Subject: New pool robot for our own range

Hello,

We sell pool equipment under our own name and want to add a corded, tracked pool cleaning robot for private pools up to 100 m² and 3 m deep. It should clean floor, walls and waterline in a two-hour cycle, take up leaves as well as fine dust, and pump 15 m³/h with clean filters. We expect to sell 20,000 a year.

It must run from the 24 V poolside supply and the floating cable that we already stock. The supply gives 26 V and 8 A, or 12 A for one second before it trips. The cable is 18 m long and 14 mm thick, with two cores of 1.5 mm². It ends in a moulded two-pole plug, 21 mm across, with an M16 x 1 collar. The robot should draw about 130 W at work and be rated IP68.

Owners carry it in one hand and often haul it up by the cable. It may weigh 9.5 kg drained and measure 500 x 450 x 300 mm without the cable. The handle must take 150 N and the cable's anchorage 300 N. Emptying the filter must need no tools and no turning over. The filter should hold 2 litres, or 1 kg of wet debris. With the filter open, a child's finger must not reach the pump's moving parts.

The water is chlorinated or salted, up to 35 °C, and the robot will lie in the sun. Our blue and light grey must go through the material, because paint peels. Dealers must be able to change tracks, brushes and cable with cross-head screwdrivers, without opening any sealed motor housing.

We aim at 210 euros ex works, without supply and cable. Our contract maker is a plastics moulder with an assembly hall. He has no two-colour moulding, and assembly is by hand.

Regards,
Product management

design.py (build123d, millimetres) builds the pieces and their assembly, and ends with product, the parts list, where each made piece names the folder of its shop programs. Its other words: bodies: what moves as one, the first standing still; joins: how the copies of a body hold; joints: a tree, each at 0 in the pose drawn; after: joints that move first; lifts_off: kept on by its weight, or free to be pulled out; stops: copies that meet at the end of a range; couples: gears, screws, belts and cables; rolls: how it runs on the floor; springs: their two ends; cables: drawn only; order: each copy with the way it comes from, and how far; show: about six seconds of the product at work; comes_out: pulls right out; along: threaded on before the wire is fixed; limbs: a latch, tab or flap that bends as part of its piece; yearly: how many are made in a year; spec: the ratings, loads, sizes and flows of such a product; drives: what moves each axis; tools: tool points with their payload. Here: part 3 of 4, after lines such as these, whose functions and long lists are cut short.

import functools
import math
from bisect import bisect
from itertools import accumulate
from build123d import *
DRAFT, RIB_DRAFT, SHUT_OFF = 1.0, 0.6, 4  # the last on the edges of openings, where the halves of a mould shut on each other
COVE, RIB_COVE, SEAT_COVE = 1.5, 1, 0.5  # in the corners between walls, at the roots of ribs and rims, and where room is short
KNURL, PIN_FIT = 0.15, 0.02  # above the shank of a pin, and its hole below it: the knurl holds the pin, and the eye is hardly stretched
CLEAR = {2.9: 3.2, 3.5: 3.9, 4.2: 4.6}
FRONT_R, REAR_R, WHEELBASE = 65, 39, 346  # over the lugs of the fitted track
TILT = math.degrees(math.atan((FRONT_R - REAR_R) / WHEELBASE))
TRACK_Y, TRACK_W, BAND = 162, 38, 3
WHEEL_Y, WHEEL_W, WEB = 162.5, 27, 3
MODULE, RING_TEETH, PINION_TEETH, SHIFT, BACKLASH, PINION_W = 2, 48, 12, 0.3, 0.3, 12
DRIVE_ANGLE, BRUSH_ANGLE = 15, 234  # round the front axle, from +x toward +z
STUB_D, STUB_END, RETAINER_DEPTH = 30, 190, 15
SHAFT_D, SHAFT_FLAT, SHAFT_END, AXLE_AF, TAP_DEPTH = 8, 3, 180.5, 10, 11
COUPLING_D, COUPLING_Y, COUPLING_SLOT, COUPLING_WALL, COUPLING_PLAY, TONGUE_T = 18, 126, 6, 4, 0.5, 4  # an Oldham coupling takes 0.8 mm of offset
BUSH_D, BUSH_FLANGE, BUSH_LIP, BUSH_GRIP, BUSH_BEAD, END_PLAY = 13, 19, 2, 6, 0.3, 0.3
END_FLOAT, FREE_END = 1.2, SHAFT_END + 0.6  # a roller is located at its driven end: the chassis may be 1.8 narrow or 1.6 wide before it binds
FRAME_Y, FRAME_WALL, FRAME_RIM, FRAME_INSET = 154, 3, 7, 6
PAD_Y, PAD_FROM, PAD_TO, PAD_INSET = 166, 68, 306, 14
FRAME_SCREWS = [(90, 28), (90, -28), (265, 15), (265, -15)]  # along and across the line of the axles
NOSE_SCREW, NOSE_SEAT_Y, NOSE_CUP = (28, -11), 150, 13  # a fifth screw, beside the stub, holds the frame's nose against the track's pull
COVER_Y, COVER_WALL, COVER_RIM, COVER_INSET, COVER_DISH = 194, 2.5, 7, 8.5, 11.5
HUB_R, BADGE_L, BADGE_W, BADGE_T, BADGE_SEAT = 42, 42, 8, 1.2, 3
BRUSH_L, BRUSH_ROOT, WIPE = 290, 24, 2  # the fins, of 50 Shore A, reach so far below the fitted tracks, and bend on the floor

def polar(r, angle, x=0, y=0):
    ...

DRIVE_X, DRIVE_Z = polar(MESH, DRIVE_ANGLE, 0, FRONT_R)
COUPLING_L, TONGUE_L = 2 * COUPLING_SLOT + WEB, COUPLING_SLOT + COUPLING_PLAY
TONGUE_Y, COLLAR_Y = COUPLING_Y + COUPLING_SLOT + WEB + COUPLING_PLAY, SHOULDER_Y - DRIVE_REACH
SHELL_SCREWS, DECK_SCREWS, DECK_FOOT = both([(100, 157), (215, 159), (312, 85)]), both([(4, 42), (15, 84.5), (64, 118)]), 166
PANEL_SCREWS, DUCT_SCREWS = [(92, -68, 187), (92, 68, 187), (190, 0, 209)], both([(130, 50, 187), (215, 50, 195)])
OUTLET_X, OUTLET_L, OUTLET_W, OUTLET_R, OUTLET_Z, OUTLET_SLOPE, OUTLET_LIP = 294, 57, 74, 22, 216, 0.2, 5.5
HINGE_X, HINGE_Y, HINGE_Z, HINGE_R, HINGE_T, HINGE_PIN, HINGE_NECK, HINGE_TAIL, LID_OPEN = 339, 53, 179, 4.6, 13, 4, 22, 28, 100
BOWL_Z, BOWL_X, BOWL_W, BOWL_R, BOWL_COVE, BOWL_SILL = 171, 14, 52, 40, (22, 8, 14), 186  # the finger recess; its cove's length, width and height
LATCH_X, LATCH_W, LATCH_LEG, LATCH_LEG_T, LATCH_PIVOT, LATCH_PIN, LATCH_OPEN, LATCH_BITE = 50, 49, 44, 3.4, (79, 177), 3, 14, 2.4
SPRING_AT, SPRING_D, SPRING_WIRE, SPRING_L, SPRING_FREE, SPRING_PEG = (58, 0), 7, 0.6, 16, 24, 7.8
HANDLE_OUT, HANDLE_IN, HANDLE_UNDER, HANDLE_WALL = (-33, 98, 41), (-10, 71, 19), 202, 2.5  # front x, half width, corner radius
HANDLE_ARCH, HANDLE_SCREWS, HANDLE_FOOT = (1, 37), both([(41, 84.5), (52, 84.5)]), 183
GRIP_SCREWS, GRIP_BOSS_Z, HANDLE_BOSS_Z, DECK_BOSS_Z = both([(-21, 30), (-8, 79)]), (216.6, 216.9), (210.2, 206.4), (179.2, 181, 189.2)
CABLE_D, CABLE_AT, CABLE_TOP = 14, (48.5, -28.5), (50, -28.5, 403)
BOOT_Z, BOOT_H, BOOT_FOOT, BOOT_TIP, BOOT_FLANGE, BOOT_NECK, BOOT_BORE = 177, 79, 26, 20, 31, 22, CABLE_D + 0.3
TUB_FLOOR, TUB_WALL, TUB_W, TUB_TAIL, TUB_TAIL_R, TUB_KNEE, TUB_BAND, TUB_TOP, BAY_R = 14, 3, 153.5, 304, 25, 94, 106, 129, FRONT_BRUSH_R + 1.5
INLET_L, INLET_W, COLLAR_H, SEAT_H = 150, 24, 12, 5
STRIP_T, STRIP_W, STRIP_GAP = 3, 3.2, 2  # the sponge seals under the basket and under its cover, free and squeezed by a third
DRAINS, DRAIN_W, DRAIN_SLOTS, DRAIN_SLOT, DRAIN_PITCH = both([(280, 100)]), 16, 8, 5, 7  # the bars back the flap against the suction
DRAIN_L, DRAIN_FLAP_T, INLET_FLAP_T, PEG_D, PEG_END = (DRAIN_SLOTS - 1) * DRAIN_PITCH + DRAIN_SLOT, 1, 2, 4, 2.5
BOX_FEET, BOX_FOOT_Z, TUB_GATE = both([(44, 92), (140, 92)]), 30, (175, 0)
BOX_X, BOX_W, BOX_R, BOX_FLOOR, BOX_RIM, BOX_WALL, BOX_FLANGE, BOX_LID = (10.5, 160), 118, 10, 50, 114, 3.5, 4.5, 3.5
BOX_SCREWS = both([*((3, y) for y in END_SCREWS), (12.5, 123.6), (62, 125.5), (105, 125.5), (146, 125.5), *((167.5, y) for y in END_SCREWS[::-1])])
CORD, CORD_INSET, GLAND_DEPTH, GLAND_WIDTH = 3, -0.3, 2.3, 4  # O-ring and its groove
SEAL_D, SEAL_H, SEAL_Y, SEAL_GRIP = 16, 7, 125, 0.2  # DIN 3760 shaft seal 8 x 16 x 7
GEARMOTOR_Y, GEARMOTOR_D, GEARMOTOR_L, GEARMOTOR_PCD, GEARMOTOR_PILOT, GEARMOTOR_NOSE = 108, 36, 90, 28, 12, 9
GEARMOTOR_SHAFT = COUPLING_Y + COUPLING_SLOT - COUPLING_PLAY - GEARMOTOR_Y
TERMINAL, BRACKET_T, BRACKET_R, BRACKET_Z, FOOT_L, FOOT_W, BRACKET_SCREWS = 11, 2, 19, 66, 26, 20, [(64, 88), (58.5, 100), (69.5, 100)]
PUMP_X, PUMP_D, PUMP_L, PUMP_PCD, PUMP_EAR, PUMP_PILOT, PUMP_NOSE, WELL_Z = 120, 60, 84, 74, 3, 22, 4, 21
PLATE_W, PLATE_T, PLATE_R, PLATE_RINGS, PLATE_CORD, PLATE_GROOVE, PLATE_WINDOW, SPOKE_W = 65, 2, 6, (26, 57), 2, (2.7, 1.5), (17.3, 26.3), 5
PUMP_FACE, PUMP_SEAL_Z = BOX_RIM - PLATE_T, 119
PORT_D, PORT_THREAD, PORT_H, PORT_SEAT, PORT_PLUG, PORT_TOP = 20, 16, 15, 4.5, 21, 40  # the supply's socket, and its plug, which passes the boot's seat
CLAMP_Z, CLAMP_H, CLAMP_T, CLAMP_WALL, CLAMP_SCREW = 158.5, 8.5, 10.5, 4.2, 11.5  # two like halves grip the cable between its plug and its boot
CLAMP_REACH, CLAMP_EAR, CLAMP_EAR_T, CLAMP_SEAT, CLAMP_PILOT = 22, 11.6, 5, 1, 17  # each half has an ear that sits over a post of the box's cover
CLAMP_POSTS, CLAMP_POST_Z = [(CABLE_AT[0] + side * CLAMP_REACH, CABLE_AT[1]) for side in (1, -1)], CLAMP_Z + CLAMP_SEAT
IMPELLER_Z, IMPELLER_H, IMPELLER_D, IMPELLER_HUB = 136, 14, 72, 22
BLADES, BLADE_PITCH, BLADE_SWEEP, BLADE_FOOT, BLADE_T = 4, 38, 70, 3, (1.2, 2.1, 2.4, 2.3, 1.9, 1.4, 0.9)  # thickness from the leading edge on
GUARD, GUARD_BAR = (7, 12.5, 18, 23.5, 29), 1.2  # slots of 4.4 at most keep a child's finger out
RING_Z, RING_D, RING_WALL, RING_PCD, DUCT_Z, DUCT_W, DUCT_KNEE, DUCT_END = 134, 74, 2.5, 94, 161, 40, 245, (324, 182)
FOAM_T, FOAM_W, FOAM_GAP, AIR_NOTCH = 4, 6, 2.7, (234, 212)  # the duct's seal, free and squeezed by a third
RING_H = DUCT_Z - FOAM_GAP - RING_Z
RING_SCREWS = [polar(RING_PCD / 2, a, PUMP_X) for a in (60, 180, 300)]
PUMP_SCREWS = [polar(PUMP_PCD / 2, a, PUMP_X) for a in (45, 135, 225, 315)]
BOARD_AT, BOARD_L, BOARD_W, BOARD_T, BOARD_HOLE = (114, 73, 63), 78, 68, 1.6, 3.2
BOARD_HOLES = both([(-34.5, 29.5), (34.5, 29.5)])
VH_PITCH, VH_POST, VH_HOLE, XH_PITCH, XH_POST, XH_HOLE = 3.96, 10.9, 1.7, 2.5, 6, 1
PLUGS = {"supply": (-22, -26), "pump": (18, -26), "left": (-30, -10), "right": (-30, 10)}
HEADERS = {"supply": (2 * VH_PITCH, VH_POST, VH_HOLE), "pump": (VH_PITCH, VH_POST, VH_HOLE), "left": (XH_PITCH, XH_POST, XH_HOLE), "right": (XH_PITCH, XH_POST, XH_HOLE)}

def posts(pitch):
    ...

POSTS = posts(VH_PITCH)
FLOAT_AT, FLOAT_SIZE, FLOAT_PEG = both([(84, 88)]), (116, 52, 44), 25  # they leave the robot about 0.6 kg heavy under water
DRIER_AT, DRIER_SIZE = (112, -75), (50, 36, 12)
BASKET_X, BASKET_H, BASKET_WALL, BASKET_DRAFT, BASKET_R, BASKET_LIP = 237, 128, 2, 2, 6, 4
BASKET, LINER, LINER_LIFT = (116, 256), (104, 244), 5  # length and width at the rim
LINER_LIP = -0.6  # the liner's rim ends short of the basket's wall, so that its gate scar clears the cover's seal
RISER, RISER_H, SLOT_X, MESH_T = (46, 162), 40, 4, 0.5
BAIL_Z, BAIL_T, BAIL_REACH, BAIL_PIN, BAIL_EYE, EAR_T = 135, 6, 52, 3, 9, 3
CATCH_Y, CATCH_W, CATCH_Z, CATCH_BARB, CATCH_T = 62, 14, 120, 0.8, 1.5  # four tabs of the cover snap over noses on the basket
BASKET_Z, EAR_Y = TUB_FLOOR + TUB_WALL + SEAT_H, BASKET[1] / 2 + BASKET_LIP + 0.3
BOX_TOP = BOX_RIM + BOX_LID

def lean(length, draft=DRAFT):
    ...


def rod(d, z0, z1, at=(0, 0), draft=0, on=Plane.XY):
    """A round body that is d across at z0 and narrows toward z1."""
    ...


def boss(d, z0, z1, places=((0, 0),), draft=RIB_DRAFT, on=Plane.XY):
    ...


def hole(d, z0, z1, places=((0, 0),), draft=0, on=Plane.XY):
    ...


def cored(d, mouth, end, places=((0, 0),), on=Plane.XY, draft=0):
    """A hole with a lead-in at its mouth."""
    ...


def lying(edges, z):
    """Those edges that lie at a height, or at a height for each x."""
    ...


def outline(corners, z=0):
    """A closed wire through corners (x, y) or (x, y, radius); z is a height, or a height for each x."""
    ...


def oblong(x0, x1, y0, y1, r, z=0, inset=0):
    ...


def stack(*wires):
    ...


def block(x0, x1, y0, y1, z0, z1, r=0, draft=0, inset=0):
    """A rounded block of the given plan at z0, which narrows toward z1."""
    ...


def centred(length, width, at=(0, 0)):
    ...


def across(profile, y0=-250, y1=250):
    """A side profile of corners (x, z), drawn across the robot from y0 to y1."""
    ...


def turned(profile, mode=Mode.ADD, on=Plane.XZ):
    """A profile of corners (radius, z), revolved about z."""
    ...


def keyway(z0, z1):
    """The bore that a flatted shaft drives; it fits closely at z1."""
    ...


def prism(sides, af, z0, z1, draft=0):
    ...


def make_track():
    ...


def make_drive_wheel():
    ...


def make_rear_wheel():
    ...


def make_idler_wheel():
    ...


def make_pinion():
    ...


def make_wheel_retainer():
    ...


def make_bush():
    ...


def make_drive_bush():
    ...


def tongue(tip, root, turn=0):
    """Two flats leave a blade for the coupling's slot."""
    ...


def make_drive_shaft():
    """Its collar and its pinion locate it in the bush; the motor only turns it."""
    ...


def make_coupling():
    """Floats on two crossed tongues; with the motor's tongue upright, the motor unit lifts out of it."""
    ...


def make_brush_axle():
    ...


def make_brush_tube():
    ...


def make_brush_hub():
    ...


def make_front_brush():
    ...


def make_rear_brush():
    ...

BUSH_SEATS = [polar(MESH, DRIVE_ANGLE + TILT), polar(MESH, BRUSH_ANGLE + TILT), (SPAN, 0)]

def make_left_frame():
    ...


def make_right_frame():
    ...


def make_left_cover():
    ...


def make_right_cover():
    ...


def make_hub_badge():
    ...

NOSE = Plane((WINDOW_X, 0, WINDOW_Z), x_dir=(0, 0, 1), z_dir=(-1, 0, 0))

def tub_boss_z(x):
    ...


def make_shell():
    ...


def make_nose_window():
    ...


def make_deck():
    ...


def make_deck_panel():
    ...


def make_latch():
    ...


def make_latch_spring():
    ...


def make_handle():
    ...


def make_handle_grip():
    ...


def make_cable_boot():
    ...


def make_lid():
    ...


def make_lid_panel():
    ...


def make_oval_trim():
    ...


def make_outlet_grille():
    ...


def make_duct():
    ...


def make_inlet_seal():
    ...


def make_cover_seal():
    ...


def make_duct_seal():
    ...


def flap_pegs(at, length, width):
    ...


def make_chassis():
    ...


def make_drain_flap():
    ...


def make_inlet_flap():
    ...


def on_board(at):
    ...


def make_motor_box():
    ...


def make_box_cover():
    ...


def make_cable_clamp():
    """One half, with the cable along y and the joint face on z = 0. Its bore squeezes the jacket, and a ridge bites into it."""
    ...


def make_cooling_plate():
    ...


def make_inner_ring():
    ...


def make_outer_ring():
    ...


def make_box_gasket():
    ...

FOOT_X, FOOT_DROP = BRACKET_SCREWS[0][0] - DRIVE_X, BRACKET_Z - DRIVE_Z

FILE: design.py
GEARMOTOR_HOLES = [polar(GEARMOTOR_PCD / 2, a) for a in (45, 135, 225, 315)]


def bracket_edge(end):
    """The plate's outline, with the foot's tab as far as y = end."""
    r, near, far, notch = BRACKET_R, FOOT_X - FOOT_W / 2, FOOT_X + FOOT_W / 2, FOOT_DROP + 2 * BRACKET_T + 2
    return [(far, end), (far, 5, 3), (8, r, 10), (-r, r, 15), (-r, -r, 15.8), (near - 2 * BRACKET_T, -r, 9), (near - 2 * BRACKET_T, notch, 1.8), (near, notch, 1.8), (near, end)]


def make_left_bracket():
    """Stands on the gearmotor's face, local z outward; the foot is bent inward."""
    t, drop, x = BRACKET_T, FOOT_DROP, FOOT_X
    with BuildPart() as bracket:
        extrude(Face(outline(bracket_edge(drop + 2 * t + 0.2))), t, dir=(0, 0, 1))
        hole(GEARMOTOR_PILOT + 0.2, 0, t)
        hole(3.4, 0, t, GEARMOTOR_HOLES)
        section = [(drop + 2 * t + 0.2, 0), (drop + t, 0, t), (drop + t, -FOOT_L), (drop, -FOOT_L), (drop, t, 2 * t), (drop + 2 * t + 0.2, t)]
        extrude(Face(Plane.YZ.offset(x - FOOT_W / 2).location * outline(section)), FOOT_W, dir=(1, 0, 0))
        hole(CLEAR[3.5], -drop, -drop - t, [(u - DRIVE_X, y - GEARMOTOR_Y) for u, y in BRACKET_SCREWS], on=Plane.XZ)
    return bracket.part


def make_right_bracket():
    with BuildPart() as bracket:
        add(make_left_bracket().mirror(Plane.XZ))
    return bracket.part


def blade(angle):
    """A slice of a left-hand screw surface with a wing's section, on a step of the hub that lets it leave the mould."""
    def section(turn, thick):
        r, z = IMPELLER_HUB / 2, BLADE_FOOT + BLADE_PITCH * turn / 360 - thick / 2
        corners = [(r - 1, 0), (r + 0.3, 0), (r + 0.3 + lean(z), z), (IMPELLER_D / 2, z), (IMPELLER_D / 2, z + thick), (r - 1, z + thick)]
        return Rot(0, 0, angle - turn) * Plane.XZ.location * outline(corners)
    return Solid.make_loft([section(BLADE_SWEEP * k / (len(BLADE_T) - 1), thick) for k, thick in enumerate(BLADE_T)])


def blade_flares(angle, start, end):
    """Wedges below the two edges of a blade, between two radii: the core that forms the blade's underside leans by them."""
    def flare(turn, way):
        z = BLADE_FOOT + BLADE_PITCH * turn / 360
        side = Plane.YZ.offset(start).location * outline([(0, 0), (way * lean(z, SHUT_OFF), 0), (0, z)])
        return Rot(0, 0, angle - turn) * Solid.extrude(Face(side), (end - start, 0, 0))
    return [flare(0, 1), flare(BLADE_SWEEP, -1)]


def make_impeller():
    r = IMPELLER_HUB / 2
    with BuildPart() as impeller:
        turned([(0, 0), (r, 0), (r - lean(IMPELLER_H), IMPELLER_H, 1), (0, IMPELLER_H)])
        hole(IMPELLER_HUB - 4.6, 0, IMPELLER_H - 2.5, draft=DRAFT)
        boss(13, IMPELLER_H - 2.5, 0)
        add(keyway(0, IMPELLER_H - 2.5), mode=Mode.SUBTRACT)
        hole(4.4, 0, IMPELLER_H)
        add([blade(360 * k / BLADES) for k in range(BLADES)])
        add([flare & rod(IMPELLER_HUB + 0.6, 0, IMPELLER_H, draft=-DRAFT) for k in range(BLADES) for flare in blade_flares(360 * k / BLADES, r - 1, r + 1)])
    return impeller.part


def make_pump_ring():
    r, high, seat = RING_D / 2, RING_H, DUCT_W - FOAM_W
    places = [(x - PUMP_X, y) for x, y in RING_SCREWS]
    with BuildPart() as ring:
        turned([(r + 4, 0), (r + 6, 0), (r + 6, 2.5), (r + RING_WALL + 0.4, 2.5, 2), (r + RING_WALL, high), (seat, high), (seat + 0.1, high - 1.5), (r - 0.3, high - 3), (r, 0, 3.5)][::-1])
        with BuildSketch():
            with PolarLocations(RING_PCD / 2 - 0.5, 3, 60):
                RectangleRounded(11, 11, 3)
        extrude(amount=2.5)
        hole(CLEAR[3.5], 0, 2.5, places)
        with BuildSketch(Plane.XY.offset(high)):  # finger guard
            for bar in GUARD[::-1]:
                Circle(bar + GUARD_BAR / 2)
                Circle(bar - GUARD_BAR / 2, mode=Mode.SUBTRACT)
        extrude(amount=-3)
        add([Rot(0, 0, 60 * k) * block(7, r + 0.6, -1.1, 1.1, high, high - 5.5, 0, DRAFT) for k in range(6)])
    return ring.part


def make_float():
    with BuildPart() as foam:
        add(block(*centred(*FLOAT_SIZE[:2]), 0, FLOAT_SIZE[2], 8, 2))
        fillet(foam.edges().group_by(Axis.Z)[-1], 4)
        hole(8.2, 0, 24, [(-FLOAT_PEG, 0), (FLOAT_PEG, 0)], RIB_DRAFT)
    return foam.part


def make_control_board():
    with BuildPart() as board:
        with BuildSketch():
            RectangleRounded(BOARD_L, BOARD_W, 2)
            with Locations(*BOARD_HOLES):
                Circle(BOARD_HOLE / 2, mode=Mode.SUBTRACT)
            for plug, (pitch, _, d) in HEADERS.items():
                with Locations(PLUGS[plug]), Locations(*posts(pitch)):
                    Circle(d / 2, mode=Mode.SUBTRACT)
        extrude(amount=BOARD_T)
    return board.part


# ================================================================ filter basket
def tray(size, z0, z1, inset=0):
    """The drafted body of a basket whose rim has the given size at BASKET_H."""
    return stack(*(oblong(*centred(*size), BASKET_R + lean(BASKET_H, BASKET_DRAFT), z, inset + (BASKET_H - z) * lean(1, BASKET_DRAFT)) for z in (z0, z1)))


def pane(size, side, z0, z1, margin):
    """The part of a wall that carries mesh, seen from outside: side 0 is a long wall and 1 an end wall."""
    half = size[1 - side] / 2 - BASKET_R - lean(BASKET_H, BASKET_DRAFT) - margin
    return -half, half, z0, z1


def windows(size, side, z0):
    a, b, low, high = pane(size, side, z0 + 9, BASKET_H - 9, 4)
    count, bar = (4, 2)[side], 5
    wide, tall = (b - a + bar) / count, (high - low + bar) / 2
    turn = (Plane.YZ, Plane.XZ)[side].location
    near = size[side] / 2 - lean(BASKET_H, BASKET_DRAFT) - BASKET_WALL - 1
    return [turn * block(a + i * wide, a + (i + 1) * wide - bar, low + j * tall, low + (j + 1) * tall - bar, way * near, way * (size[side] / 2 + 1), 3)
            for way in (1, -1) for i in range(count) for j in range(2)]


def mesh_sheets(size, z0):
    """The four sheets of cloth that stand in the mould."""
    return [place * mesh(size, side, z0) for side in (0, 1) for place in mesh_places(size, side, z0)]


def basket_frame(size, z0, lip, top):
    add(tray(size, z0, top))
    add(block(*centred(BASKET[0] + 2 * lip, BASKET[1] + 2 * lip), top - 2, top, BASKET_R + lean(BASKET_H, BASKET_DRAFT) + lip))
    add(tray(size, z0 + BASKET_WALL, top, BASKET_WALL), mode=Mode.SUBTRACT)
    add(windows(size, 0, z0) + windows(size, 1, z0), mode=Mode.SUBTRACT)
    add(mesh_sheets(size, z0), mode=Mode.SUBTRACT)


CATCHES = [Rot(0, 0, turn) * Pos(0, y) for turn in (0, 180) for y in (-CATCH_Y, CATCH_Y)]
CATCH_X = BASKET[0] / 2 + BASKET_LIP + 0.2


def catch_nose():
    """A ledge between two ramps, under the basket's lip."""
    wall, tip, half = BASKET[0] / 2 - 1, CATCH_X + CATCH_BARB, CATCH_W / 2
    nose = across([(wall, CATCH_Z), (tip, CATCH_Z), (tip, CATCH_Z + 1.6), (CATCH_X - 0.2, CATCH_Z + 4.6), (CATCH_X - 0.2, BASKET_H - 2), (wall, BASKET_H - 2)], -half, half)
    return nose.cut(block(wall, tip, 1.8 - half, half - 1.8, CATCH_Z + 1.6, BASKET_H))


def make_basket():
    with BuildPart() as basket:
        basket_frame(BASKET, 0, BASKET_LIP, BASKET_H)
        add([place * catch_nose() for place in CATCHES])
        add(block(CATCH_X - 1, CATCH_X + CATCH_BARB, -8, 8, BASKET_H - 2, BASKET_H))  # the gate's pad
        add(block(*centred(*RISER), 0, RISER_H, 6, BASKET_DRAFT))
        add(block(*centred(*RISER), 0, RISER_H - BASKET_WALL, 6, BASKET_DRAFT, BASKET_WALL), mode=Mode.SUBTRACT)
        add(block(*centred(INLET_W, INLET_L, (SLOT_X, 0)), RISER_H - BASKET_WALL, RISER_H, 3), mode=Mode.SUBTRACT)
        boss(PEG_D, RISER_H, RISER_H + INLET_FLAP_T + PEG_END, flap_pegs((SLOT_X, 0), INLET_L, INLET_W), 0)
        for side in (-1, 1):
            add(block(-7, 7, *sorted((side * (EAR_Y - 1), side * (EAR_Y + EAR_T))), BASKET_H - 2, BASKET_H))
            add(across([(-7, BASKET_H), (7, BASKET_H), (4, BAIL_Z + 3.6, 3), (-4, BAIL_Z + 3.6, 3)], *sorted((side * EAR_Y, side * (EAR_Y + EAR_T)))))
        hole(BAIL_PIN + 0.2, -150, 150, [(0, BAIL_Z)], on=Plane.XZ)
    return basket.part


def make_basket_liner():
    with BuildPart() as liner:
        basket_frame(LINER, LINER_LIFT, LINER_LIP, BASKET_H + STRIP_GAP)
        chamfer(liner.faces().sort_by(Axis.Z)[-1].inner_wires()[0].edges(), 0.8)  # leads the cover's rim in, and clears its cove
        add(block(*centred(*RISER), LINER_LIFT, LINER_LIFT + 12, 6, BASKET_DRAFT, -BASKET_WALL - 0.4))
        add(block(*centred(*RISER), LINER_LIFT, LINER_LIFT + 12, 6, BASKET_DRAFT, -0.4), mode=Mode.SUBTRACT)
    return liner.part


def mesh(size, side, z0):
    a, b, low, high = pane(size, side, z0 + 4, BASKET_H - 4, 0.3)
    with BuildPart() as sheet:
        with BuildSketch():
            RectangleRounded(b - a, high - low, 2)
        extrude(amount=MESH_T)
    return sheet.part


def make_ultrafine_side_mesh():
    return mesh(BASKET, 0, 0)


def make_ultrafine_end_mesh():
    return mesh(BASKET, 1, 0)


def make_fine_side_mesh():
    return mesh(LINER, 0, LINER_LIFT)


def make_fine_end_mesh():
    return mesh(LINER, 1, LINER_LIFT)


def mesh_places(size, side, z0):
    """A sheet lies flush in the inside of each of two facing walls, which are moulded onto it."""
    z = (z0 + BASKET_H) / 2
    reach = size[side] / 2 - BASKET_WALL - lean(BASKET_H - z, BASKET_DRAFT)
    return [Pos(0, 0, z) * Rot(0, 0, 90 * (1 - side) + turn) * Pos(0, reach, 0) * Rot(90 - BASKET_DRAFT, 0, 0) * Pos(0, 0, -MESH_T) for turn in (0, 180)]


def catch_tab():
    """It bends 0.8 for 2% of strain; a finger under its tail frees it."""
    ledge, half, out = CATCH_Z - BASKET_H - STRIP_GAP, CATCH_W / 2 + 0.5, CATCH_X + CATCH_T
    tab = across([(CATCH_X - 2, 2), (out, 2), (out + 0.2, 0), (out, ledge - 5), (CATCH_X + 0.9, ledge - 5), (CATCH_X + 0.1, ledge - 3), (CATCH_X - 0.1, 0), (CATCH_X - 2, 0)])
    return (tab & block(0, out + 2, -half - 4, half + 4, 2, ledge - 6, 0, RIB_DRAFT)).cut(block(CATCH_X - 1, out + 1, -half, half, ledge - 0.05, ledge + 5.5))

def make_basket_cover():
    r = BASKET_R + lean(BASKET_H, BASKET_DRAFT)
    with BuildPart() as cover:
        add(block(*centred(BASKET[0] + 2 * BASKET_LIP - 0.6, BASKET[1] + 2 * BASKET_LIP - 0.6), 0, 2, r + BASKET_LIP))
        rim = (*centred(*LINER), 0, -8, r)
        add(block(*rim, 3, BASKET_WALL + 0.15).cut(block(*rim, -1, BASKET_WALL + 2.2)))
        # ribs keep it on its seal when the mesh clogs
        add([block(*centred(1.6, LINER[1] - 7, (x, 0)), 0, -16, 0, RIB_DRAFT) for x in (-24, 24)])
        add([block(*centred(LINER[0] - 7, 1.6, (0, y)), 0, -12, 0, RIB_DRAFT) for y in (-CATCH_Y, CATCH_Y)])
        fillet([e for e in lying(cover.edges(), 0) if abs(e.center().X) < LINER[0] / 2 and abs(e.center().Y) < LINER[1] / 2], RIB_COVE)
        add([place * catch_tab() for place in CATCHES])
        # two fins are the grip, and reach up to the duct, which keeps the basket down on the inlet's seal
        add([block(*centred(50, 2, (-17, y)), 2, DUCT_Z - 0.1 - BASKET_Z - BASKET_H - STRIP_GAP, 0, DRAFT) for y in (-25, 25)])
        fillet(lying(cover.edges(Select.LAST), 2), RIB_COVE)
    return cover.part


def make_basket_handle():
    y = EAR_Y + EAR_T + 0.4
    bar = [(0, -y - 4), (BAIL_REACH + 2, -y - 4, 14), (BAIL_REACH + 2, y + 4, 14), (0, y + 4), (0, y), (BAIL_REACH - 7, y, 8), (BAIL_REACH - 7, -y, 8), (0, -y)]
    with BuildPart() as bail:
        extrude(Face(outline(bar)), BAIL_T / 2, both=True)
        add(block(BAIL_REACH - 5, BAIL_REACH, 12 - y, y - 12, 1, -BAIL_T / 2, 1, -DRAFT), mode=Mode.SUBTRACT)
        for side in (-1, 1):
            boss(BAIL_EYE, side * y, side * (y + 4), draft=0, on=Plane.XZ)
        hole(BAIL_PIN - PIN_FIT, -150, 150, on=Plane.XZ)
    return bail.part


# ================================================================ bought parts
def make_screw(d, length, pointed=True):
    """Pan head with a cross recess: thread-forming, or ISO 7045."""
    head, high = (1.9 * d, 0.83 * d) if pointed else {3: (5.6, 2.4), 4: (8, 3.1)}[d]
    tip = [(0.1 * d, -length), (d / 2, 0.8 * d - length)] if pointed else [(0.39 * d, -length), (d / 2, 0.12 * d - length)]
    with BuildPart() as screw:
        turned([(0, -length), *tip, (d / 2, 0), (head / 2, 0), (head / 2, 0.55 * high), (0.32 * head, high), (0, high)])
        with BuildSketch(Plane.XY.offset(high)):
            Rectangle(head / 2, d / 5)
            Rectangle(d / 5, head / 2)
        extrude(amount=-high / 2, mode=Mode.SUBTRACT)
    return screw.part


def make_pin(d, length):
    """A hinge pin for plastics; a straight knurl on its last 3 mm bites into the outer wall."""
    with BuildPart() as pin:
        Cylinder(d / 2, length)
        chamfer(pin.edges().filter_by(GeomType.CIRCLE), d / 10)
        with BuildSketch(Plane.XY.offset(length / 2 - 0.5)):
            with PolarLocations(0, 12):
                Polygon((d / 2 - 0.1, -0.25), (d / 2 + KNURL, 0), (d / 2 - 0.1, 0.25), align=None)
        extrude(amount=-2.5)
    return pin.part


def make_washer():
    with BuildPart() as washer:
        turned([(2.15, 0), (6, 0), (6, 1), (2.15, 1)])
    return washer.part


def make_push_on_clip():
    r = PEG_D / 2 - 0.1
    with BuildPart() as clip:
        turned([(4.3, 0), (4.3, 0.25), (3.3, 0.25), (r, 1.3), (r, 0.95), (3.2, 0)])
    return clip.part


def make_shaft_seal():
    r, bore = SEAL_D / 2, SHAFT_D / 2
    with BuildPart() as seal:
        turned([(bore + 0.3, 0), (r - 0.4, 0), (r, 0.6), (r, SEAL_H), (r - 1.3, SEAL_H), (r - 1.3, 2), (bore + 1.5, 2), (bore + 1.5, 6), (bore + 0.5, 6), (bore - 0.1, 5),
                (bore - 0.1, 4.4), (bore + 0.5, 2.2), (bore, 1)])
    return seal.part


def make_gearmotor():
    r, back = GEARMOTOR_D / 2, -GEARMOTOR_L + 3
    with BuildPart() as motor:
        turned([(0, back), (r - 1.5, back), (r - 0.2, back + 1.3), (r - 0.2, -33), (r, -33), (r, 0), (GEARMOTOR_PILOT / 2, 0), (GEARMOTOR_PILOT / 2, GEARMOTOR_NOSE - 0.5),
                (GEARMOTOR_PILOT / 2 - 0.5, GEARMOTOR_NOSE), (0, GEARMOTOR_NOSE)])
        boss(11, back, back - 3, draft=0)
        add([block(*centred(3, 0.6, (x, 0)), back, back - 3) for x in (-TERMINAL, TERMINAL)])
        hole(SHAFT_D + 0.02, GEARMOTOR_NOSE, -12)
        hole(3, 0, -7, GEARMOTOR_HOLES)
    return motor.part


def make_gearmotor_shaft():
    with BuildPart() as shaft:
        boss(SHAFT_D - 0.02, -11.9, GEARMOTOR_SHAFT, draft=0)
        tongue(GEARMOTOR_SHAFT, GEARMOTOR_SHAFT - TONGUE_L)
    return shaft.part


PUMP_SHAFT = IMPELLER_Z + IMPELLER_H - 2.5 - PUMP_FACE


def make_pump_motor():
    r = PUMP_D / 2
    with BuildPart() as motor:
        turned([(0, -PUMP_L), (10, -PUMP_L), (10, 3 - PUMP_L), (r, 3 - PUMP_L, 2), (r, 0), (PUMP_PILOT / 2, 0), (PUMP_PILOT / 2, PUMP_NOSE), (0, PUMP_NOSE)])
        with BuildSketch():
            for turn in (45, 135):
                SlotCenterToCenter(PUMP_PCD, 10, rotation=turn)
        extrude(amount=-PUMP_EAR)
        hole(CLEAR[3.5], 0, -PUMP_EAR, [(x - PUMP_X, y) for x, y in PUMP_SCREWS])
        add([block(*centred(3, 5, (x, r + 2)), -14.3, -13.7) for x in (-4, 4)])
        hole(SHAFT_D + 0.02, PUMP_NOSE, -12)
    return motor.part


def make_pump_shaft():
    with BuildPart() as shaft:
        boss(SHAFT_D - 0.02, -11.9, PUMP_SHAFT, draft=0)
        add(block(SHAFT_FLAT, SHAFT_D, -SHAFT_D, SHAFT_D, IMPELLER_Z - PUMP_FACE, PUMP_SHAFT), mode=Mode.SUBTRACT)
        hole(4, PUMP_SHAFT, PUMP_SHAFT - TAP_DEPTH)
    return shaft.part


def make_cable_socket():
    r, tail = PORT_THREAD / 2, PORT_D / 2
    with BuildPart() as socket:
        turned([(0, -10), (tail, -10), (tail, 0), (tail + 3, 0), (tail + 3, 1.5), (r, 1.5), (r, PORT_H - 0.5), (r - 0.5, PORT_H), (0, PORT_H)])
        add(prism(6, 24, 1.5, PORT_SEAT))
        cored(11, PORT_H, PORT_SEAT)
        add([block(4.5, 5.6, -1, 1, PORT_SEAT, PORT_H - 1)])  # key
        boss(2, PORT_SEAT, PORT_H - 3, POSTS, 0)
        boss(2.8, -10, -14, POSTS, 0)  # solder cups
    return socket.part


def make_cable_plug():
    """Moulded onto the floating cable, with a screw collar and an O-ring inside."""
    r, nose = PORT_PLUG / 2, 5.45
    with BuildPart() as plug:
        turned([(0, PORT_SEAT + 0.5), (nose, PORT_SEAT + 0.5), (nose, PORT_H), (PORT_THREAD / 2, PORT_H), (PORT_THREAD / 2, PORT_SEAT + 1.5), (r - 0.5, PORT_SEAT + 1.5), (r, PORT_SEAT + 2),
                (r, 21), (r - 1, 22), (r - 1.5, PORT_TOP, 1), (0, PORT_TOP)])
        hole(1.6, PORT_SEAT, 22, [polar(r + 0.3, 30 * k) for k in range(12)])  # flutes of the collar
        add(block(4.4, 5.6, -1.1, 1.1, PORT_SEAT, PORT_H - 0.5), mode=Mode.SUBTRACT)
        hole(2, PORT_SEAT, PORT_H - 2, POSTS)
        hole(CABLE_D, PORT_TOP, PORT_TOP - 16)
    return plug.part


def make_socket_nut():
    with BuildPart() as nut:
        add(prism(6, 24, 0, -5))
        hole(PORT_D, 0, -5)
    return nut.part


def vh_header(pitch):
    half, lock = pitch / 2 + 1.95, pitch / 2 + 0.9
    with BuildPart() as socket:
        add([block(-half, half, -3.7, 4.8, 0, 3.2), block(-lock, lock, -3.7, -2.7, 3.2, 9.4)])
        add(stack(oblong(-lock, lock, -4.3, -3.7, 0, 7.9), oblong(-lock, lock, -3.8, -3.7, 0, 9.4)))
        add([block(*centred(1.14, 1.14, at), -3.4, VH_POST) for at in posts(pitch)])
    return socket.part


def vh_plug(pitch):
    half = pitch / 2 + 1.95
    with BuildPart() as plug:
        add([block(-half, half, -2.6, 4.4, 3.2, 16.5), block(-2, 2, -5.4, -2.6, 15, 16.5), block(-2, 2, -5.4, -4.5, 6.2, 15)])
        add(stack(oblong(-2, 2, -4.5, -4.3, 0, 6.2), oblong(-2, 2, -4.5, -3.8, 0, 7.8)))
        add([block(*centred(1.14, 1.14, at), 3.2, VH_POST) for at in posts(pitch)], mode=Mode.SUBTRACT)
        hole(3, VH_POST, 16.5, posts(pitch))
    return plug.part


def make_socket():
    return vh_header(VH_PITCH)


def make_plug():
    return vh_plug(VH_PITCH)


def make_supply_socket():
    return vh_header(2 * VH_PITCH)


def make_supply_plug():
    return vh_plug(2 * VH_PITCH)


def make_drive_socket():
    """A shroud with a window in one wall for the plug's barb."""
    with BuildPart() as socket:
        add(block(-3.7, 3.7, -2.35, 3.4, 0, 7))
        add([block(-2.9, 2.9, -1.65, 2.6, 2, 7), block(-1.5, 1.5, -2.35, -1.65, 3, 5.5)], mode=Mode.SUBTRACT)
        add([block(*centred(0.64, 0.64, at), -3.4, XH_POST) for at in posts(XH_PITCH)])
    return socket.part


def make_drive_plug():
    with BuildPart() as plug:
        add([block(-2.85, 2.85, -1.6, 2.5, 2, 9.8), block(-3.65, 3.65, -1.6, 2.5, 8.8, 9.8)])
        add(stack(oblong(-1.4, 1.4, -1.65, -1.6, 0, 3.6), oblong(-1.4, 1.4, -2.05, -1.6, 0, 5.3)))
        add([block(*centred(0.64, 0.64, at), 2, XH_POST) for at in posts(XH_PITCH)], mode=Mode.SUBTRACT)
        hole(2, XH_POST, 9.8, posts(XH_PITCH))
    return plug.part


def make_desiccant():
    with BuildPart() as bag:
        add(block(*centred(*DRIER_SIZE[:2]), 0, DRIER_SIZE[2], 4))
        fillet(bag.edges().group_by(Axis.Z)[-1], 3)
    return bag.part


# ================================================================ where the pieces stand
def side_place(side, y, at=(0, 0), turn=0):
    """On the line of the axles, y out from the centre plane; side is -1 on the left."""
    line = Plane((0, 0, FRONT_R), x_dir=(WHEELBASE, 0, REAR_R - FRONT_R), z_dir=(0, side, 0))
    return line.location * Pos(at[0], -side * at[1], y) * Rot(0, 0, -side * turn)


def drive_place(side, y):
    return Plane((DRIVE_X, side * y, DRIVE_Z), x_dir=(1, 0, 0), z_dir=(0, side, 0)).location


def plug_place(plug):
    return Pos(*on_board(PLUGS[plug]), BOARD_TOP)


def from_below(x, y, z):
    return Pos(x, y, z) * Rot(180, 0, 0)


def outward(side, x, y, z):
    return Pos(x, side * y, z) * Rot(-90 * side, 0, 0)


SIDES, RATIO = (-1, 1), RING_TEETH // PINION_TEETH
DRIVE_TURN = (1 - RATIO) * (DRIVE_ANGLE + TILT) + 60  # teeth in mesh, and the motors' tongues upright
BRUSH_TURN, REAR_TURN = (1 - RATIO) * (BRUSH_ANGLE + TILT) + 60, 140  # teeth in mesh, and two fins of each roller on the floor
DRIVE_SEAT, BRUSH_SEAT, REAR_SEAT = BUSH_SEATS
FRAME_SEATS = [*((PAD_Y + FRAME_WALL, at) for at in FRAME_SCREWS), (FRAME_Y, NOSE_SCREW)]
ROLLERS = [side_place(-1, 0, BRUSH_SEAT, BRUSH_TURN), side_place(1, 0, REAR_SEAT, REAR_TURN)]  # the left track turns the front roller, the right track the rear one
PINIONS = [*(side_place(s, 0, DRIVE_SEAT, DRIVE_TURN) for s in SIDES), ROLLERS[0]]
SHAFT_ENDS = [*(p * Pos(0, 0, SHAFT_END) for p in (*PINIONS, ROLLERS[1])), side_place(-1, FREE_END, REAR_SEAT)]
BASKET_PLACE, BOARD_TOP = Pos(BASKET_X, 0, BASKET_Z), BOARD_AT[2] + BOARD_T
CLAMP_HALVES = [Pos(*CABLE_AT, CLAMP_Z + CLAMP_H / 2) * Rot(0, 0, turn) * Plane.XZ.location for turn in (0, 180)]
FLAP_CLIPS = [*(from_below(*peg, TUB_FLOOR - DRAIN_FLAP_T) for at in DRAINS for peg in flap_pegs(at, DRAIN_L, DRAIN_W)),
              *(BASKET_PLACE * Pos(*peg, RISER_H + INLET_FLAP_T) for peg in flap_pegs((SLOT_X, 0), INLET_L, INLET_W))]

if __name__ == "__main__":
    track, wheel, retainer, pinion, bush, badge = make_track(), make_drive_wheel(), make_wheel_retainer(), make_pinion(), make_bush(), make_hub_badge()
    shaft, axle, tube, hub, drain_flap, foam = make_drive_shaft(), make_brush_axle(), make_brush_tube(), make_brush_hub(), make_drain_flap(), make_float()
    gearmotor, gearmotor_shaft, seal, washer, coupling = make_gearmotor(), make_gearmotor_shaft(), make_shaft_seal(), make_washer(), make_coupling()
    small, short, medium, long, large = make_screw(2.9, 9.5), make_screw(3.5, 9.5), make_screw(3.5, 13), make_screw(3.5, 19), make_screw(4.2, 16)
    m3, m4, hinge_pin, bail_pin = make_screw(3, 6, False), make_screw(4, 10, False), make_pin(HINGE_PIN, 20), make_pin(BAIL_PIN, 8)
    socket, plug, clip, latch_pin, drive_bush = make_drive_socket(), make_drive_plug(), make_push_on_clip(), make_pin(LATCH_PIN, 10), make_drive_bush()
    clamp = make_cable_clamp()
    assembly = Compound(children=[
        Location() * make_chassis(),  # Chassis-1
        *[Pos(*at, TUB_FLOOR - DRAIN_FLAP_T) * drain_flap for at in DRAINS],  # Drain flap
        *[place * clip for place in FLAP_CLIPS],  # Flap clip
        side_place(-1, FRAME_Y) * make_left_frame(),  # Left frame-1
        side_place(1, FRAME_Y) * make_right_frame(),  # Right frame-1
        *[side_place(s, y, at) * large for s in SIDES for y, at in FRAME_SEATS],  # Frame screw
        *[side_place(s, FRAME_Y, at) * bush for s in SIDES for at in (BRUSH_SEAT, REAR_SEAT)],  # Bush
        *[side_place(s, FRAME_Y, DRIVE_SEAT) * drive_bush for s in SIDES],  # Drive bush
        *[side_place(s, TRACK_Y) * track for s in SIDES],  # Track
        *[side_place(s, WHEEL_Y) * wheel for s in SIDES],  # Drive wheel
        *[side_place(s, STUB_END) * retainer for s in SIDES],  # Wheel retainer
        *[side_place(s, STUB_END - RETAINER_DEPTH + 2.5) * large for s in SIDES],  # Retainer screw
        side_place(-1, TRACK_Y + END_PLAY, REAR_SEAT) * make_idler_wheel(),  # Idler wheel-1
        side_place(1, TRACK_Y, REAR_SEAT, REAR_TURN) * make_rear_wheel(),  # Rear wheel-1
        *[place * Pos(0, 0, TRACK_Y) * pinion for place in PINIONS],  # Pinion
        *[place * washer for place in SHAFT_ENDS],  # Shaft washer
        *[place * Pos(0, 0, 1) * m4 for place in SHAFT_ENDS],  # Shaft screw
        *[place * Pos(0, 0, TONGUE_Y) * shaft for place in PINIONS[:2]],  # Drive shaft
        *[place * Pos(0, 0, COUPLING_Y) * coupling for place in PINIONS[:2]],  # Coupling
        *[place * axle for place in ROLLERS],  # Brush axle
        *[place * tube for place in ROLLERS],  # Brush tube
        *[place * Rot(turn, 0, 0) * Pos(0, 0, BRUSH_L / 2) * hub for place in ROLLERS for turn in (0, 180)],  # Brush hub
        ROLLERS[0] * make_front_brush(),  # Front brush-1
        ROLLERS[1] * make_rear_brush(),  # Rear brush-1
        side_place(-1, COVER_Y) * make_left_cover(),  # Left cover-1
        side_place(1, COVER_Y) * make_right_cover(),  # Right cover-1
        *[side_place(s, COVER_Y + BADGE_SEAT, turn=TILT) * badge for s in SIDES],  # Hub badge
        Location() * make_motor_box(),  # Motor box-1
        *[from_below(*at, BOX_FOOT_Z - 3) * large for at in BOX_FEET],  # Foot screw
        *[place * seal for place in (*(drive_place(s, SEAL_Y - SEAL_H) for s in SIDES), Pos(PUMP_X, 0, PUMP_SEAL_Z))],  # Shaft seal
        *[drive_place(s, GEARMOTOR_Y) * gearmotor for s in SIDES],  # Gearmotor
        *[place * Pos(0, 0, GEARMOTOR_Y) * gearmotor_shaft for place in PINIONS[:2]],  # Gearmotor shaft
        drive_place(-1, GEARMOTOR_Y) * make_left_bracket(),  # Left bracket-1
        drive_place(1, GEARMOTOR_Y) * make_right_bracket(),  # Right bracket-1
        *[drive_place(s, GEARMOTOR_Y + BRACKET_T) * Pos(*at) * m3 for s in SIDES for at in GEARMOTOR_HOLES],  # Gearmotor screw
        *[Pos(x, s * y, BRACKET_Z + BRACKET_T) * short for s in SIDES for x, y in BRACKET_SCREWS],  # Bracket screw
        Pos(*BOARD_AT) * make_control_board(),  # Control board-1
        *[Pos(*on_board(at), BOARD_TOP) * small for at in BOARD_HOLES],  # Board screw
        plug_place("supply") * make_supply_socket(),  # Supply socket-1
        plug_place("supply") * make_supply_plug(),  # Supply plug-1
        plug_place("pump") * make_socket(),  # Socket-1
        plug_place("pump") * make_plug(),  # Plug-1
        *[plug_place(side) * socket for side in ("left", "right")],  # Drive socket
        *[plug_place(side) * plug for side in ("left", "right")],  # Drive plug
        Pos(*DRIER_AT, BOX_FLOOR + BOX_WALL) * make_desiccant(),  # Desiccant-1
        Pos(0, 0, BOX_RIM - GLAND_DEPTH + CORD / 2) * make_box_gasket(),  # Box gasket-1
        Location() * make_box_cover(),  # Box cover-1
        *[Pos(*at, BOX_TOP) * medium for at in BOX_SCREWS],  # Box screw
        Pos(PUMP_X, 0, BOX_RIM + PLATE_GROOVE[1] - PLATE_CORD / 2) * make_inner_ring(),  # Inner ring-1
        Pos(PUMP_X, 0, BOX_RIM + PLATE_GROOVE[1] - PLATE_CORD / 2) * make_outer_ring(),  # Outer ring-1
        Pos(PUMP_X, 0, PUMP_FACE) * make_cooling_plate(),  # Cooling plate-1
        Pos(PUMP_X, 0, PUMP_FACE) * make_pump_motor(),  # Pump motor-1
        Pos(PUMP_X, 0, PUMP_FACE) * make_pump_shaft(),  # Pump shaft-1
        *[from_below(*at, PUMP_FACE - PUMP_EAR) * medium for at in PUMP_SCREWS],  # Pump screw
        Pos(*CABLE_AT, BOX_TOP) * make_cable_socket(),  # Cable socket-1
        Pos(*CABLE_AT, BOX_TOP) * make_cable_plug(),  # Cable plug-1
        Pos(*CABLE_AT, BOX_RIM) * make_socket_nut(),  # Socket nut-1
        *[place * clamp for place in CLAMP_HALVES],  # Cable clamp
        *[place * Pos(-CLAMP_SCREW, 0, CLAMP_T) * long for place in CLAMP_HALVES],  # Clamp screw
        *[Pos(*at, CLAMP_Z + CLAMP_EAR_T) * long for at in CLAMP_POSTS],  # Post screw
        Pos(PUMP_X, 0, IMPELLER_Z) * make_impeller(),  # Impeller-1
        Pos(PUMP_X, 0, IMPELLER_Z + IMPELLER_H) * m4,  # Impeller screw-1
        Pos(PUMP_X, 0, RING_Z) * make_pump_ring(),  # Pump ring-1
        *[Pos(*at, RING_Z + 2.5) * medium for at in RING_SCREWS],  # Ring screw
        *[Pos(*at, BOX_TOP) * foam for at in FLOAT_AT],  # Float
        Location() * make_shell(),  # Shell-1
        *[Pos(x, y, tub_boss_z(x) + 2.5) * large for x, y in SHELL_SCREWS],  # Shell screw
        NOSE.location * make_nose_window(),  # Nose window-1
        Location() * make_deck(),  # Deck-1
        *[from_below(*at, DECK_FOOT - 2.5) * medium for at in DECK_SCREWS],  # Deck screw
        Location() * make_deck_panel(),  # Deck panel-1
        Location() * make_handle(),  # Handle-1
        *[from_below(*at, HANDLE_FOOT - 2) * long for at in HANDLE_SCREWS],  # Handle screw
        Location() * make_handle_grip(),  # Handle grip-1
        *[from_below(*at, HANDLE_UNDER + 1.7) * small for at in GRIP_SCREWS],  # Grip screw
        Location() * make_latch(),  # Latch-1
        *[outward(s, LATCH_PIVOT[0], LATCH_LEG, LATCH_PIVOT[1]) * latch_pin for s in SIDES],  # Latch pin
        Pos(*SPRING_AT, BOWL_Z) * make_latch_spring(),  # Latch spring-1
        Pos(*CABLE_AT, BOOT_Z) * make_cable_boot(),  # Cable boot-1
        Location() * make_lid(),  # Lid-1
        *[outward(s, HINGE_X, HINGE_Y, HINGE_Z) * hinge_pin for s in SIDES],  # Hinge pin
        Location() * make_lid_panel(),  # Lid panel-1
        *[from_below(x, y, z - 2) * small for x, y, z in PANEL_SCREWS],  # Panel screw
        Location() * make_oval_trim(),  # Oval trim-1
        Pos(OUTLET_X, 0, OUTLET_Z - 2.4) * Rot(0, math.degrees(math.atan(OUTLET_SLOPE)), 0) * make_outlet_grille(),  # Outlet grille-1
        Location() * make_duct(),  # Duct-1
        Pos(PUMP_X, 0, DUCT_Z - FOAM_T) * make_duct_seal(),  # Duct seal-1
        *[from_below(x, y, z - 2.5) * medium for x, y, z in DUCT_SCREWS],  # Duct screw
        Pos(BASKET_X, 0, BASKET_Z - STRIP_GAP) * make_inlet_seal(),  # Inlet seal-1
        BASKET_PLACE * make_basket(),  # Basket-1
        BASKET_PLACE * Pos(SLOT_X, 0, RISER_H) * make_inlet_flap(),  # Inlet flap-1
        *[BASKET_PLACE * place * make_ultrafine_side_mesh() for place in mesh_places(BASKET, 0, 0)],  # Ultrafine side mesh
        *[BASKET_PLACE * place * make_ultrafine_end_mesh() for place in mesh_places(BASKET, 1, 0)],  # Ultrafine end mesh
        BASKET_PLACE * make_basket_liner(),  # Basket liner-1
        *[BASKET_PLACE * place * make_fine_side_mesh() for place in mesh_places(LINER, 0, LINER_LIFT)],  # Fine side mesh
        *[BASKET_PLACE * place * make_fine_end_mesh() for place in mesh_places(LINER, 1, LINER_LIFT)],  # Fine end mesh
        BASKET_PLACE * Pos(0, 0, BASKET_H + STRIP_GAP) * make_basket_cover(),  # Basket cover-1
        BASKET_PLACE * Pos(0, 0, BASKET_H + STRIP_GAP - STRIP_T) * make_cover_seal(),  # Cover seal-1
        BASKET_PLACE * Pos(0, 0, BAIL_Z) * make_basket_handle(),  # Basket handle-1
        *[BASKET_PLACE * outward(s, 0, EAR_Y + 3.5, BAIL_Z) * bail_pin for s in SIDES],  # Basket pin
    ])
    assembly.move(Pos(0, 0, WIPE))


# ================================================================ the product
GREY, LIGHT, BLUE, NAVY, DARK, WHITE = "#b9bcc4 plastic", "#cdd2da plastic", "#0d58a8 plastic", "#35568c plastic", "#2a2c30 plastic", "#ececea plastic"
MID, TREAD, GREEN, STEEL = "#a0a2a8 plastic", "#bfc2c8 rubber", "#1f9078 plastic", "stainless steel"
MADE = {
    "Chassis": ("ASA", MID), "Drain flap": ("silicone", DARK), "Left frame": ("ASA", GREY), "Right frame": ("ASA", GREY), "Bush": ("acetal (POM)", WHITE),
    "Track": ("TPU", TREAD), "Drive wheel": ("acetal (POM)", GREY), "Wheel retainer": ("ABS", GREY), "Idler wheel": ("acetal (POM)", GREY), "Rear wheel": ("acetal (POM)", GREY),
    "Drive bush": ("acetal (POM)", WHITE), "Coupling": ("PBT-GF30", WHITE), "Cooling plate": ("stainless steel 316", STEEL),
    "Pinion": ("PBT-GF30", WHITE), "Drive shaft": ("stainless steel 316", STEEL), "Brush axle": ("stainless steel 316", STEEL), "Brush tube": ("PVC", MID), "Brush hub": ("PP", GREEN),
    "Front brush": ("TPE", "#a9acb2 rubber"), "Rear brush": ("TPE", "#a9acb2 rubber"), "Left cover": ("ASA", NAVY), "Right cover": ("ASA", NAVY), "Hub badge": ("ASA", WHITE),
    "Motor box": ("PP-GF30", DARK), "Box cover": ("PP-GF30", DARK), "Cable clamp": ("PP-GF30", DARK), "Left bracket": ("galvanised steel DX51D", "zinc steel"),
    "Right bracket": ("galvanised steel DX51D", "zinc steel"),
    "Control board": ("FR4", "green"), "Impeller": ("PP-GF30", DARK), "Pump ring": ("ABS", DARK), "Float": ("foam", "white foam"),
    "Shell": ("ASA", GREY), "Nose window": ("ASA", "#5e5852 plastic"), "Deck": ("ASA", BLUE), "Deck panel": ("ASA", LIGHT), "Handle": ("ASA", LIGHT), "Handle grip": ("ASA", LIGHT),
    "Latch": ("ASA", LIGHT), "Latch spring": ("stainless steel 304", STEEL), "Cable boot": ("TPU", "black rubber"),
    "Lid": ("ASA", BLUE), "Lid panel": ("ASA", LIGHT), "Oval trim": ("ABS", "chrome"), "Outlet grille": ("ASA", GREY), "Duct": ("ABS", DARK), "Duct seal": ("foam", "black foam"),
    "Basket": ("PP", MID), "Basket liner": ("PP", WHITE), "Basket cover": ("ABS", MID), "Basket handle": ("ASA", BLUE), "Inlet flap": ("silicone", DARK),
    "Inlet seal": ("foam", "black foam"), "Cover seal": ("foam", "black foam"),
    "Ultrafine side mesh": ("fabric", "white fabric"), "Ultrafine end mesh": ("fabric", "white fabric"), "Fine side mesh": ("fabric", "light grey fabric"),
    "Fine end mesh": ("fabric", "light grey fabric"),
}
STAINLESS = {
    "TAPPING 2.9x9.5": ["Board screw", "Panel screw", "Grip screw"], "TAPPING 3.5x9.5": ["Bracket screw"], "TAPPING 3.5x19": ["Handle screw", "Clamp screw", "Post screw"],
    "TAPPING 3.5x13": ["Box screw", "Pump screw", "Ring screw", "Deck screw", "Duct screw"], "TAPPING 4.2x16": ["Frame screw", "Retainer screw", "Foot screw", "Shell screw"],
    "ISO7045 M3x6": ["Gearmotor screw"], "ISO7045 M4x10": ["Shaft screw", "Impeller screw"], "DIN 9021 wide washer 4.3 x 12": ["Shaft washer"],
    "knurled pin 4 x 20": ["Hinge pin"], "knurled pin 3 x 8": ["Basket pin"], "knurled pin 3 x 10": ["Latch pin"], "push-on retaining clip for 4 mm pegs": ["Flap clip"],
}
GEARMOTOR = "gear motor 36 mm, brushed DC 24 V 22 W, 19:1, 165 rpm, 0.9 N m, 12 mm bearing nose, 8 mm hard-chromed stainless shaft with two flats"
PUMP_MOTOR = "flanged motor 60 x 84 mm, brushed DC 24 V 105 W, 2800 rpm, 0.28 N m, ball bearings, thermal cut-out 110 C, 8 mm hard-chromed stainless D shaft"


def thread(d, pitch, start, end, male=False):
    return {"male": male, "d": d, "pitch": pitch, "from": start, "to": end}


def copies(name, *numbers):
    return [f"{name}-{n}" for n in numbers]


def run(name, first, last):
    return copies(name, *range(first, last + 1))


def put(names, way=None, travel=40, **more):
    return {"put": [names] if isinstance(names, str) else names, **({"from": way, "travel": travel} if way else {}), **more}


def group(name, *steps):
    return {"group": name, "steps": list(steps)}


def raised(x, y, z):
    """A point of the robot, where the assembly has it."""
    return [x, y, z + WIPE]


def hinge(name, at, axis, on="frame", **more):
    return {"name": name, "type": "hinge", "on": on, "moves": name, "at": raised(*at), "axis": axis, **more}


def lead(finish, *points, d=2.2):
    """A wire through points, running smoothly from each to the next."""
    ways = [Vector(b) - Vector(a) for a, b in zip((points[0], *points), (*points[1:], points[-1]))]
    return {"d": d, "finish": finish, "through": [["frame", raised(*p), list(w.normalized())] for p, w in zip(points, ways)]}


pieces = {name: {"folder": name.lower().replace(" ", "_"), "material": material, "finish": finish} for name, (material, finish) in MADE.items()}
pieces |= {name: {"bought": size, "material": "stainless steel 316", "finish": STEEL} for size, names in STAINLESS.items() for name in names}

pieces |= {
    "Gearmotor": {"bought": GEARMOTOR, "material": "steel", "finish": "zinc steel", "grams": 400, "threads": [thread(3, 0.5, [*at, 0], [*at, -7]) for at in GEARMOTOR_HOLES]},
    "Gearmotor shaft": {"bought": GEARMOTOR, "material": "stainless steel 316", "finish": STEEL, "grams": 13},
    "Pump motor": {"bought": PUMP_MOTOR, "material": "steel", "finish": "blackened steel", "grams": 980},
    "Pump shaft": {"bought": PUMP_MOTOR, "material": "stainless steel 316", "finish": STEEL, "grams": 25,
                   "threads": [thread(4, 0.7, [0, 0, PUMP_SHAFT], [0, 0, PUMP_SHAFT - TAP_DEPTH])]},
    "Shaft seal": {"bought": "twin-lip rotary shaft seal 8 x 16 x 7 for water to 1 bar, greased between the lips, stainless spring", "material": "rubber FKM", "finish": "black rubber", "grams": 2},
    "Box gasket": {"bought": "O-ring 235 x 3 EPDM", "material": "rubber EPDM", "finish": "black rubber", "grams": 6},
    **{name: {"bought": f"O-ring {bore} x {PLATE_CORD} EPDM", "material": "rubber EPDM", "finish": "black rubber", "grams": 1} for name, bore in zip(("Inner ring", "Outer ring"), PLATE_RINGS)},
    "Cable socket": {"bought": "panel socket connector M20 x 1.5, IP68, keyed, 2 poles, 15 A, potted, with sealing washer", "material": "PA6", "finish": DARK, "grams": 12,
                     "threads": [thread(PORT_D, 1.5, [0, 0, 0], [0, 0, -10], True), thread(PORT_THREAD, 1, [0, 0, PORT_H], [0, 0, PORT_SEAT], True)]},
    "Cable plug": {"bought": "moulded plug of the floating cable, IP68, keyed, 2 poles, 15 A, with M16 x 1 screw collar and O-ring", "material": "PA6", "finish": DARK, "grams": 16,
                   "threads": [thread(PORT_THREAD, 1, [0, 0, PORT_SEAT + 1.5], [0, 0, PORT_H])]},
    "Socket nut": {"bought": "lock nut M20 x 1.5", "material": "PA6", "finish": DARK, "grams": 2, "threads": [thread(PORT_D, 1.5, [0, 0, 0], [0, 0, -5])]},
    "Socket": {"bought": "JST B2P-VH header connector, 2 poles, 10 A", "material": "PA6", "finish": WHITE, "grams": 1},
    "Plug": {"bought": "JST VHR-2N plug with crimp terminals, 2 poles, 10 A", "material": "PA6", "finish": WHITE, "grams": 1},
    "Supply socket": {"bought": "JST B2P3-VH header connector, 3 ways with 2 poles, 10 A", "material": "PA6", "finish": WHITE, "grams": 1},
    "Supply plug": {"bought": "JST VHR-3N plug with crimp terminals, 3 ways with 2 poles, 10 A", "material": "PA6", "finish": WHITE, "grams": 1},
    "Drive socket": {"bought": "JST B2B-XH-A header connector, 2 poles, 3 A", "material": "PA6", "finish": WHITE, "grams": 0.3},
    "Drive plug": {"bought": "JST XHP-2 plug with crimp terminals, 2 poles, 3 A", "material": "PA6", "finish": WHITE, "grams": 0.3},
    "Desiccant": {"bought": "silica gel sachet 15 g, non-woven", "material": "fabric", "finish": "white fabric", "grams": 15},
}
pieces["Flap clip"]["flexible"] = True
pieces["Drive shaft"]["threads"] = [thread(4, 0.7, [0, 0, SHAFT_END - TONGUE_Y], [0, 0, SHAFT_END - TONGUE_Y - TAP_DEPTH])]
pieces["Brush axle"]["threads"] = [thread(4, 0.7, [0, 0, s * end], [0, 0, s * (end - TAP_DEPTH)]) for s, end in zip(SIDES, (FREE_END, SHAFT_END))]

UP, DOWN, LEFT, RIGHT, AHEAD = [0, 0, 1], [0, 0, -1], [0, -1, 0], [0, 1, 0], [-1, 0, 0]
MESHES = [("Ultrafine side mesh", "Basket-1"), ("Ultrafine end mesh", "Basket-1"), ("Fine side mesh", "Basket liner-1"), ("Fine end mesh", "Basket liner-1")]
LID = ["Lid-1", "Lid panel-1", "Oval trim-1", "Outlet grille-1", "Duct-1", "Duct seal-1", *run("Panel screw", 1, 3), *run("Duct screw", 1, 4)]
SOCKETS, LEAD_PLUGS = (["Supply socket-1", "Socket-1", *copies("Drive socket", 1, 2)], ["Supply plug-1", "Plug-1", *copies("Drive plug", 1, 2)])
WHEEL_SPEED = 6 * 165 / RATIO  # degrees a second: the tracks run at 15.4 m/min


def drive_steps(n, word, way):
    unit = [f"Gearmotor-{n}", f"Gearmotor shaft-{n}"]
    return [group(f"{word} drive", put(unit), put(f"{word} bracket-1", way, 50), put(run("Gearmotor screw", 4 * n - 3, 4 * n), way, 15)),
            put(f"@{word} drive", path=[[0, -25 * way[1], 0], [0, 0, 80]]), put(run("Bracket screw", 3 * n - 2, 3 * n), UP, 70)]


def roller_steps(n, word):
    first, second = (LEFT, RIGHT) if n == 1 else (RIGHT, LEFT)
    return group(f"{word} roller", put(f"Brush axle-{n}"), put(f"Brush hub-{2 * n - 1}", first, 60), put(f"Brush tube-{n}", second, 335), put(f"Brush hub-{2 * n}", second, 60),
                 put(f"{word} brush-1", in_place="wound"))


def frame_steps(n, word, way):
    inside = [0, -way[1], 0]
    return [group(f"{word} side", put(f"{word} frame-1"), put([*run("Bush", 2 * n - 1, 2 * n), f"Drive bush-{n}"], inside, 22), put(f"Drive shaft-{n}", inside, 42)),
            put(f"@{word} side", way, 40), put(run("Frame screw", 5 * n - 4, 5 * n), way, 35), put(f"Coupling-{n}", inside, 12)]


def track_steps(n, word, way, rear, screw):
    return [group(f"{word} track", put(f"Track-{n}"), put([f"Drive wheel-{n}", rear], way, 50)), put(f"@{word} track", way, 50),
            put([f"Wheel retainer-{n}", f"Shaft washer-{screw}"], way, 25), put([f"Retainer screw-{n}", f"Shaft screw-{screw}"], way, 35),
            group(f"{word} cap", put(f"{word} cover-1"), put(f"Hub badge-{n}", way, 10)), put(f"@{word} cap", way, 45)]


def meshed(frame):
    """Four sheets of cloth stand on the mould's core, and the frame is moulded round them."""
    return put([c for name, of in MESHES if of == frame for c in copies(name, 1, 2)]), put(frame, DOWN, 135)


def pair(plug, d, starts, *way, colours=("black", "red")):
    """A red and a black wire, each from its own terminal, then side by side into a plug."""
    (x, y), (pitch, post, _) = on_board(PLUGS[plug]), HEADERS[plug]
    return [lead(f"{colour} plastic", *start, *((a + side * 1.4, b, c - side) for a, b, c in way), *((x + side * pitch / 2, y, BOARD_TOP + z) for z in (23, 17, post)), d=d)
            for colour, start, side in zip(colours, starts, SIDES)]


def gearmotor_ends(side):
    back = side * (GEARMOTOR_Y - GEARMOTOR_L)
    return [[(DRIVE_X + dx + on, back - side * out, DRIVE_Z + dz * side) for on, out, dz in run] for dx, run in
            ((-TERMINAL, ((0, -1, 0), (0, 4, 0), (8, 12, -3), (26, 14, -6))), (TERMINAL, ((0, -1, 0), (0, 4, 0), (5, 11, -2))))]


wires = [
    # the two leads from the cover lie in service loops, 220 and 200 mm long: the cover stands 160 mm above the box while they are plugged
    *pair("supply", 2.6, [[(CABLE_AT[0] + dx, CABLE_AT[1], BOX_TOP - drop) for drop in (13, 16)] for dx, _ in POSTS], (56, -36, 96), (62, -60, 99), (78, -76, 99), (94, -64, 96),
          (87, -34, 92), (82, 0, 90), (85, 28, 95), (90, 42, 99)),
    *pair("pump", 2.6, [[(PUMP_X + dx, PUMP_D / 2 + out, PUMP_FACE - 14) for out in (3, 9)] for dx in (-4, 4)], (116, 54, 100), (101, 74, 102), (98, 96, 102), (120, 106, 102),
          (143, 98, 102), (146, 74, 102), (138, 58, 102), (133, 50, 96), colours=("red", "black")),
    *pair("left", 1.8, gearmotor_ends(-1), (62, 8, 83), (62, 36, 88), (74, 54, 95), (84, 61, 94)),
    *pair("right", 1.8, gearmotor_ends(1), (60, 14, 70), (60, 34, 76), (64, 62, 88), (73, 78, 96), (83, 82, 94)),
]

product = {
    "name": "Tracked pool cleaning robot",
    "yearly": 20000,
    "pieces": pieces,
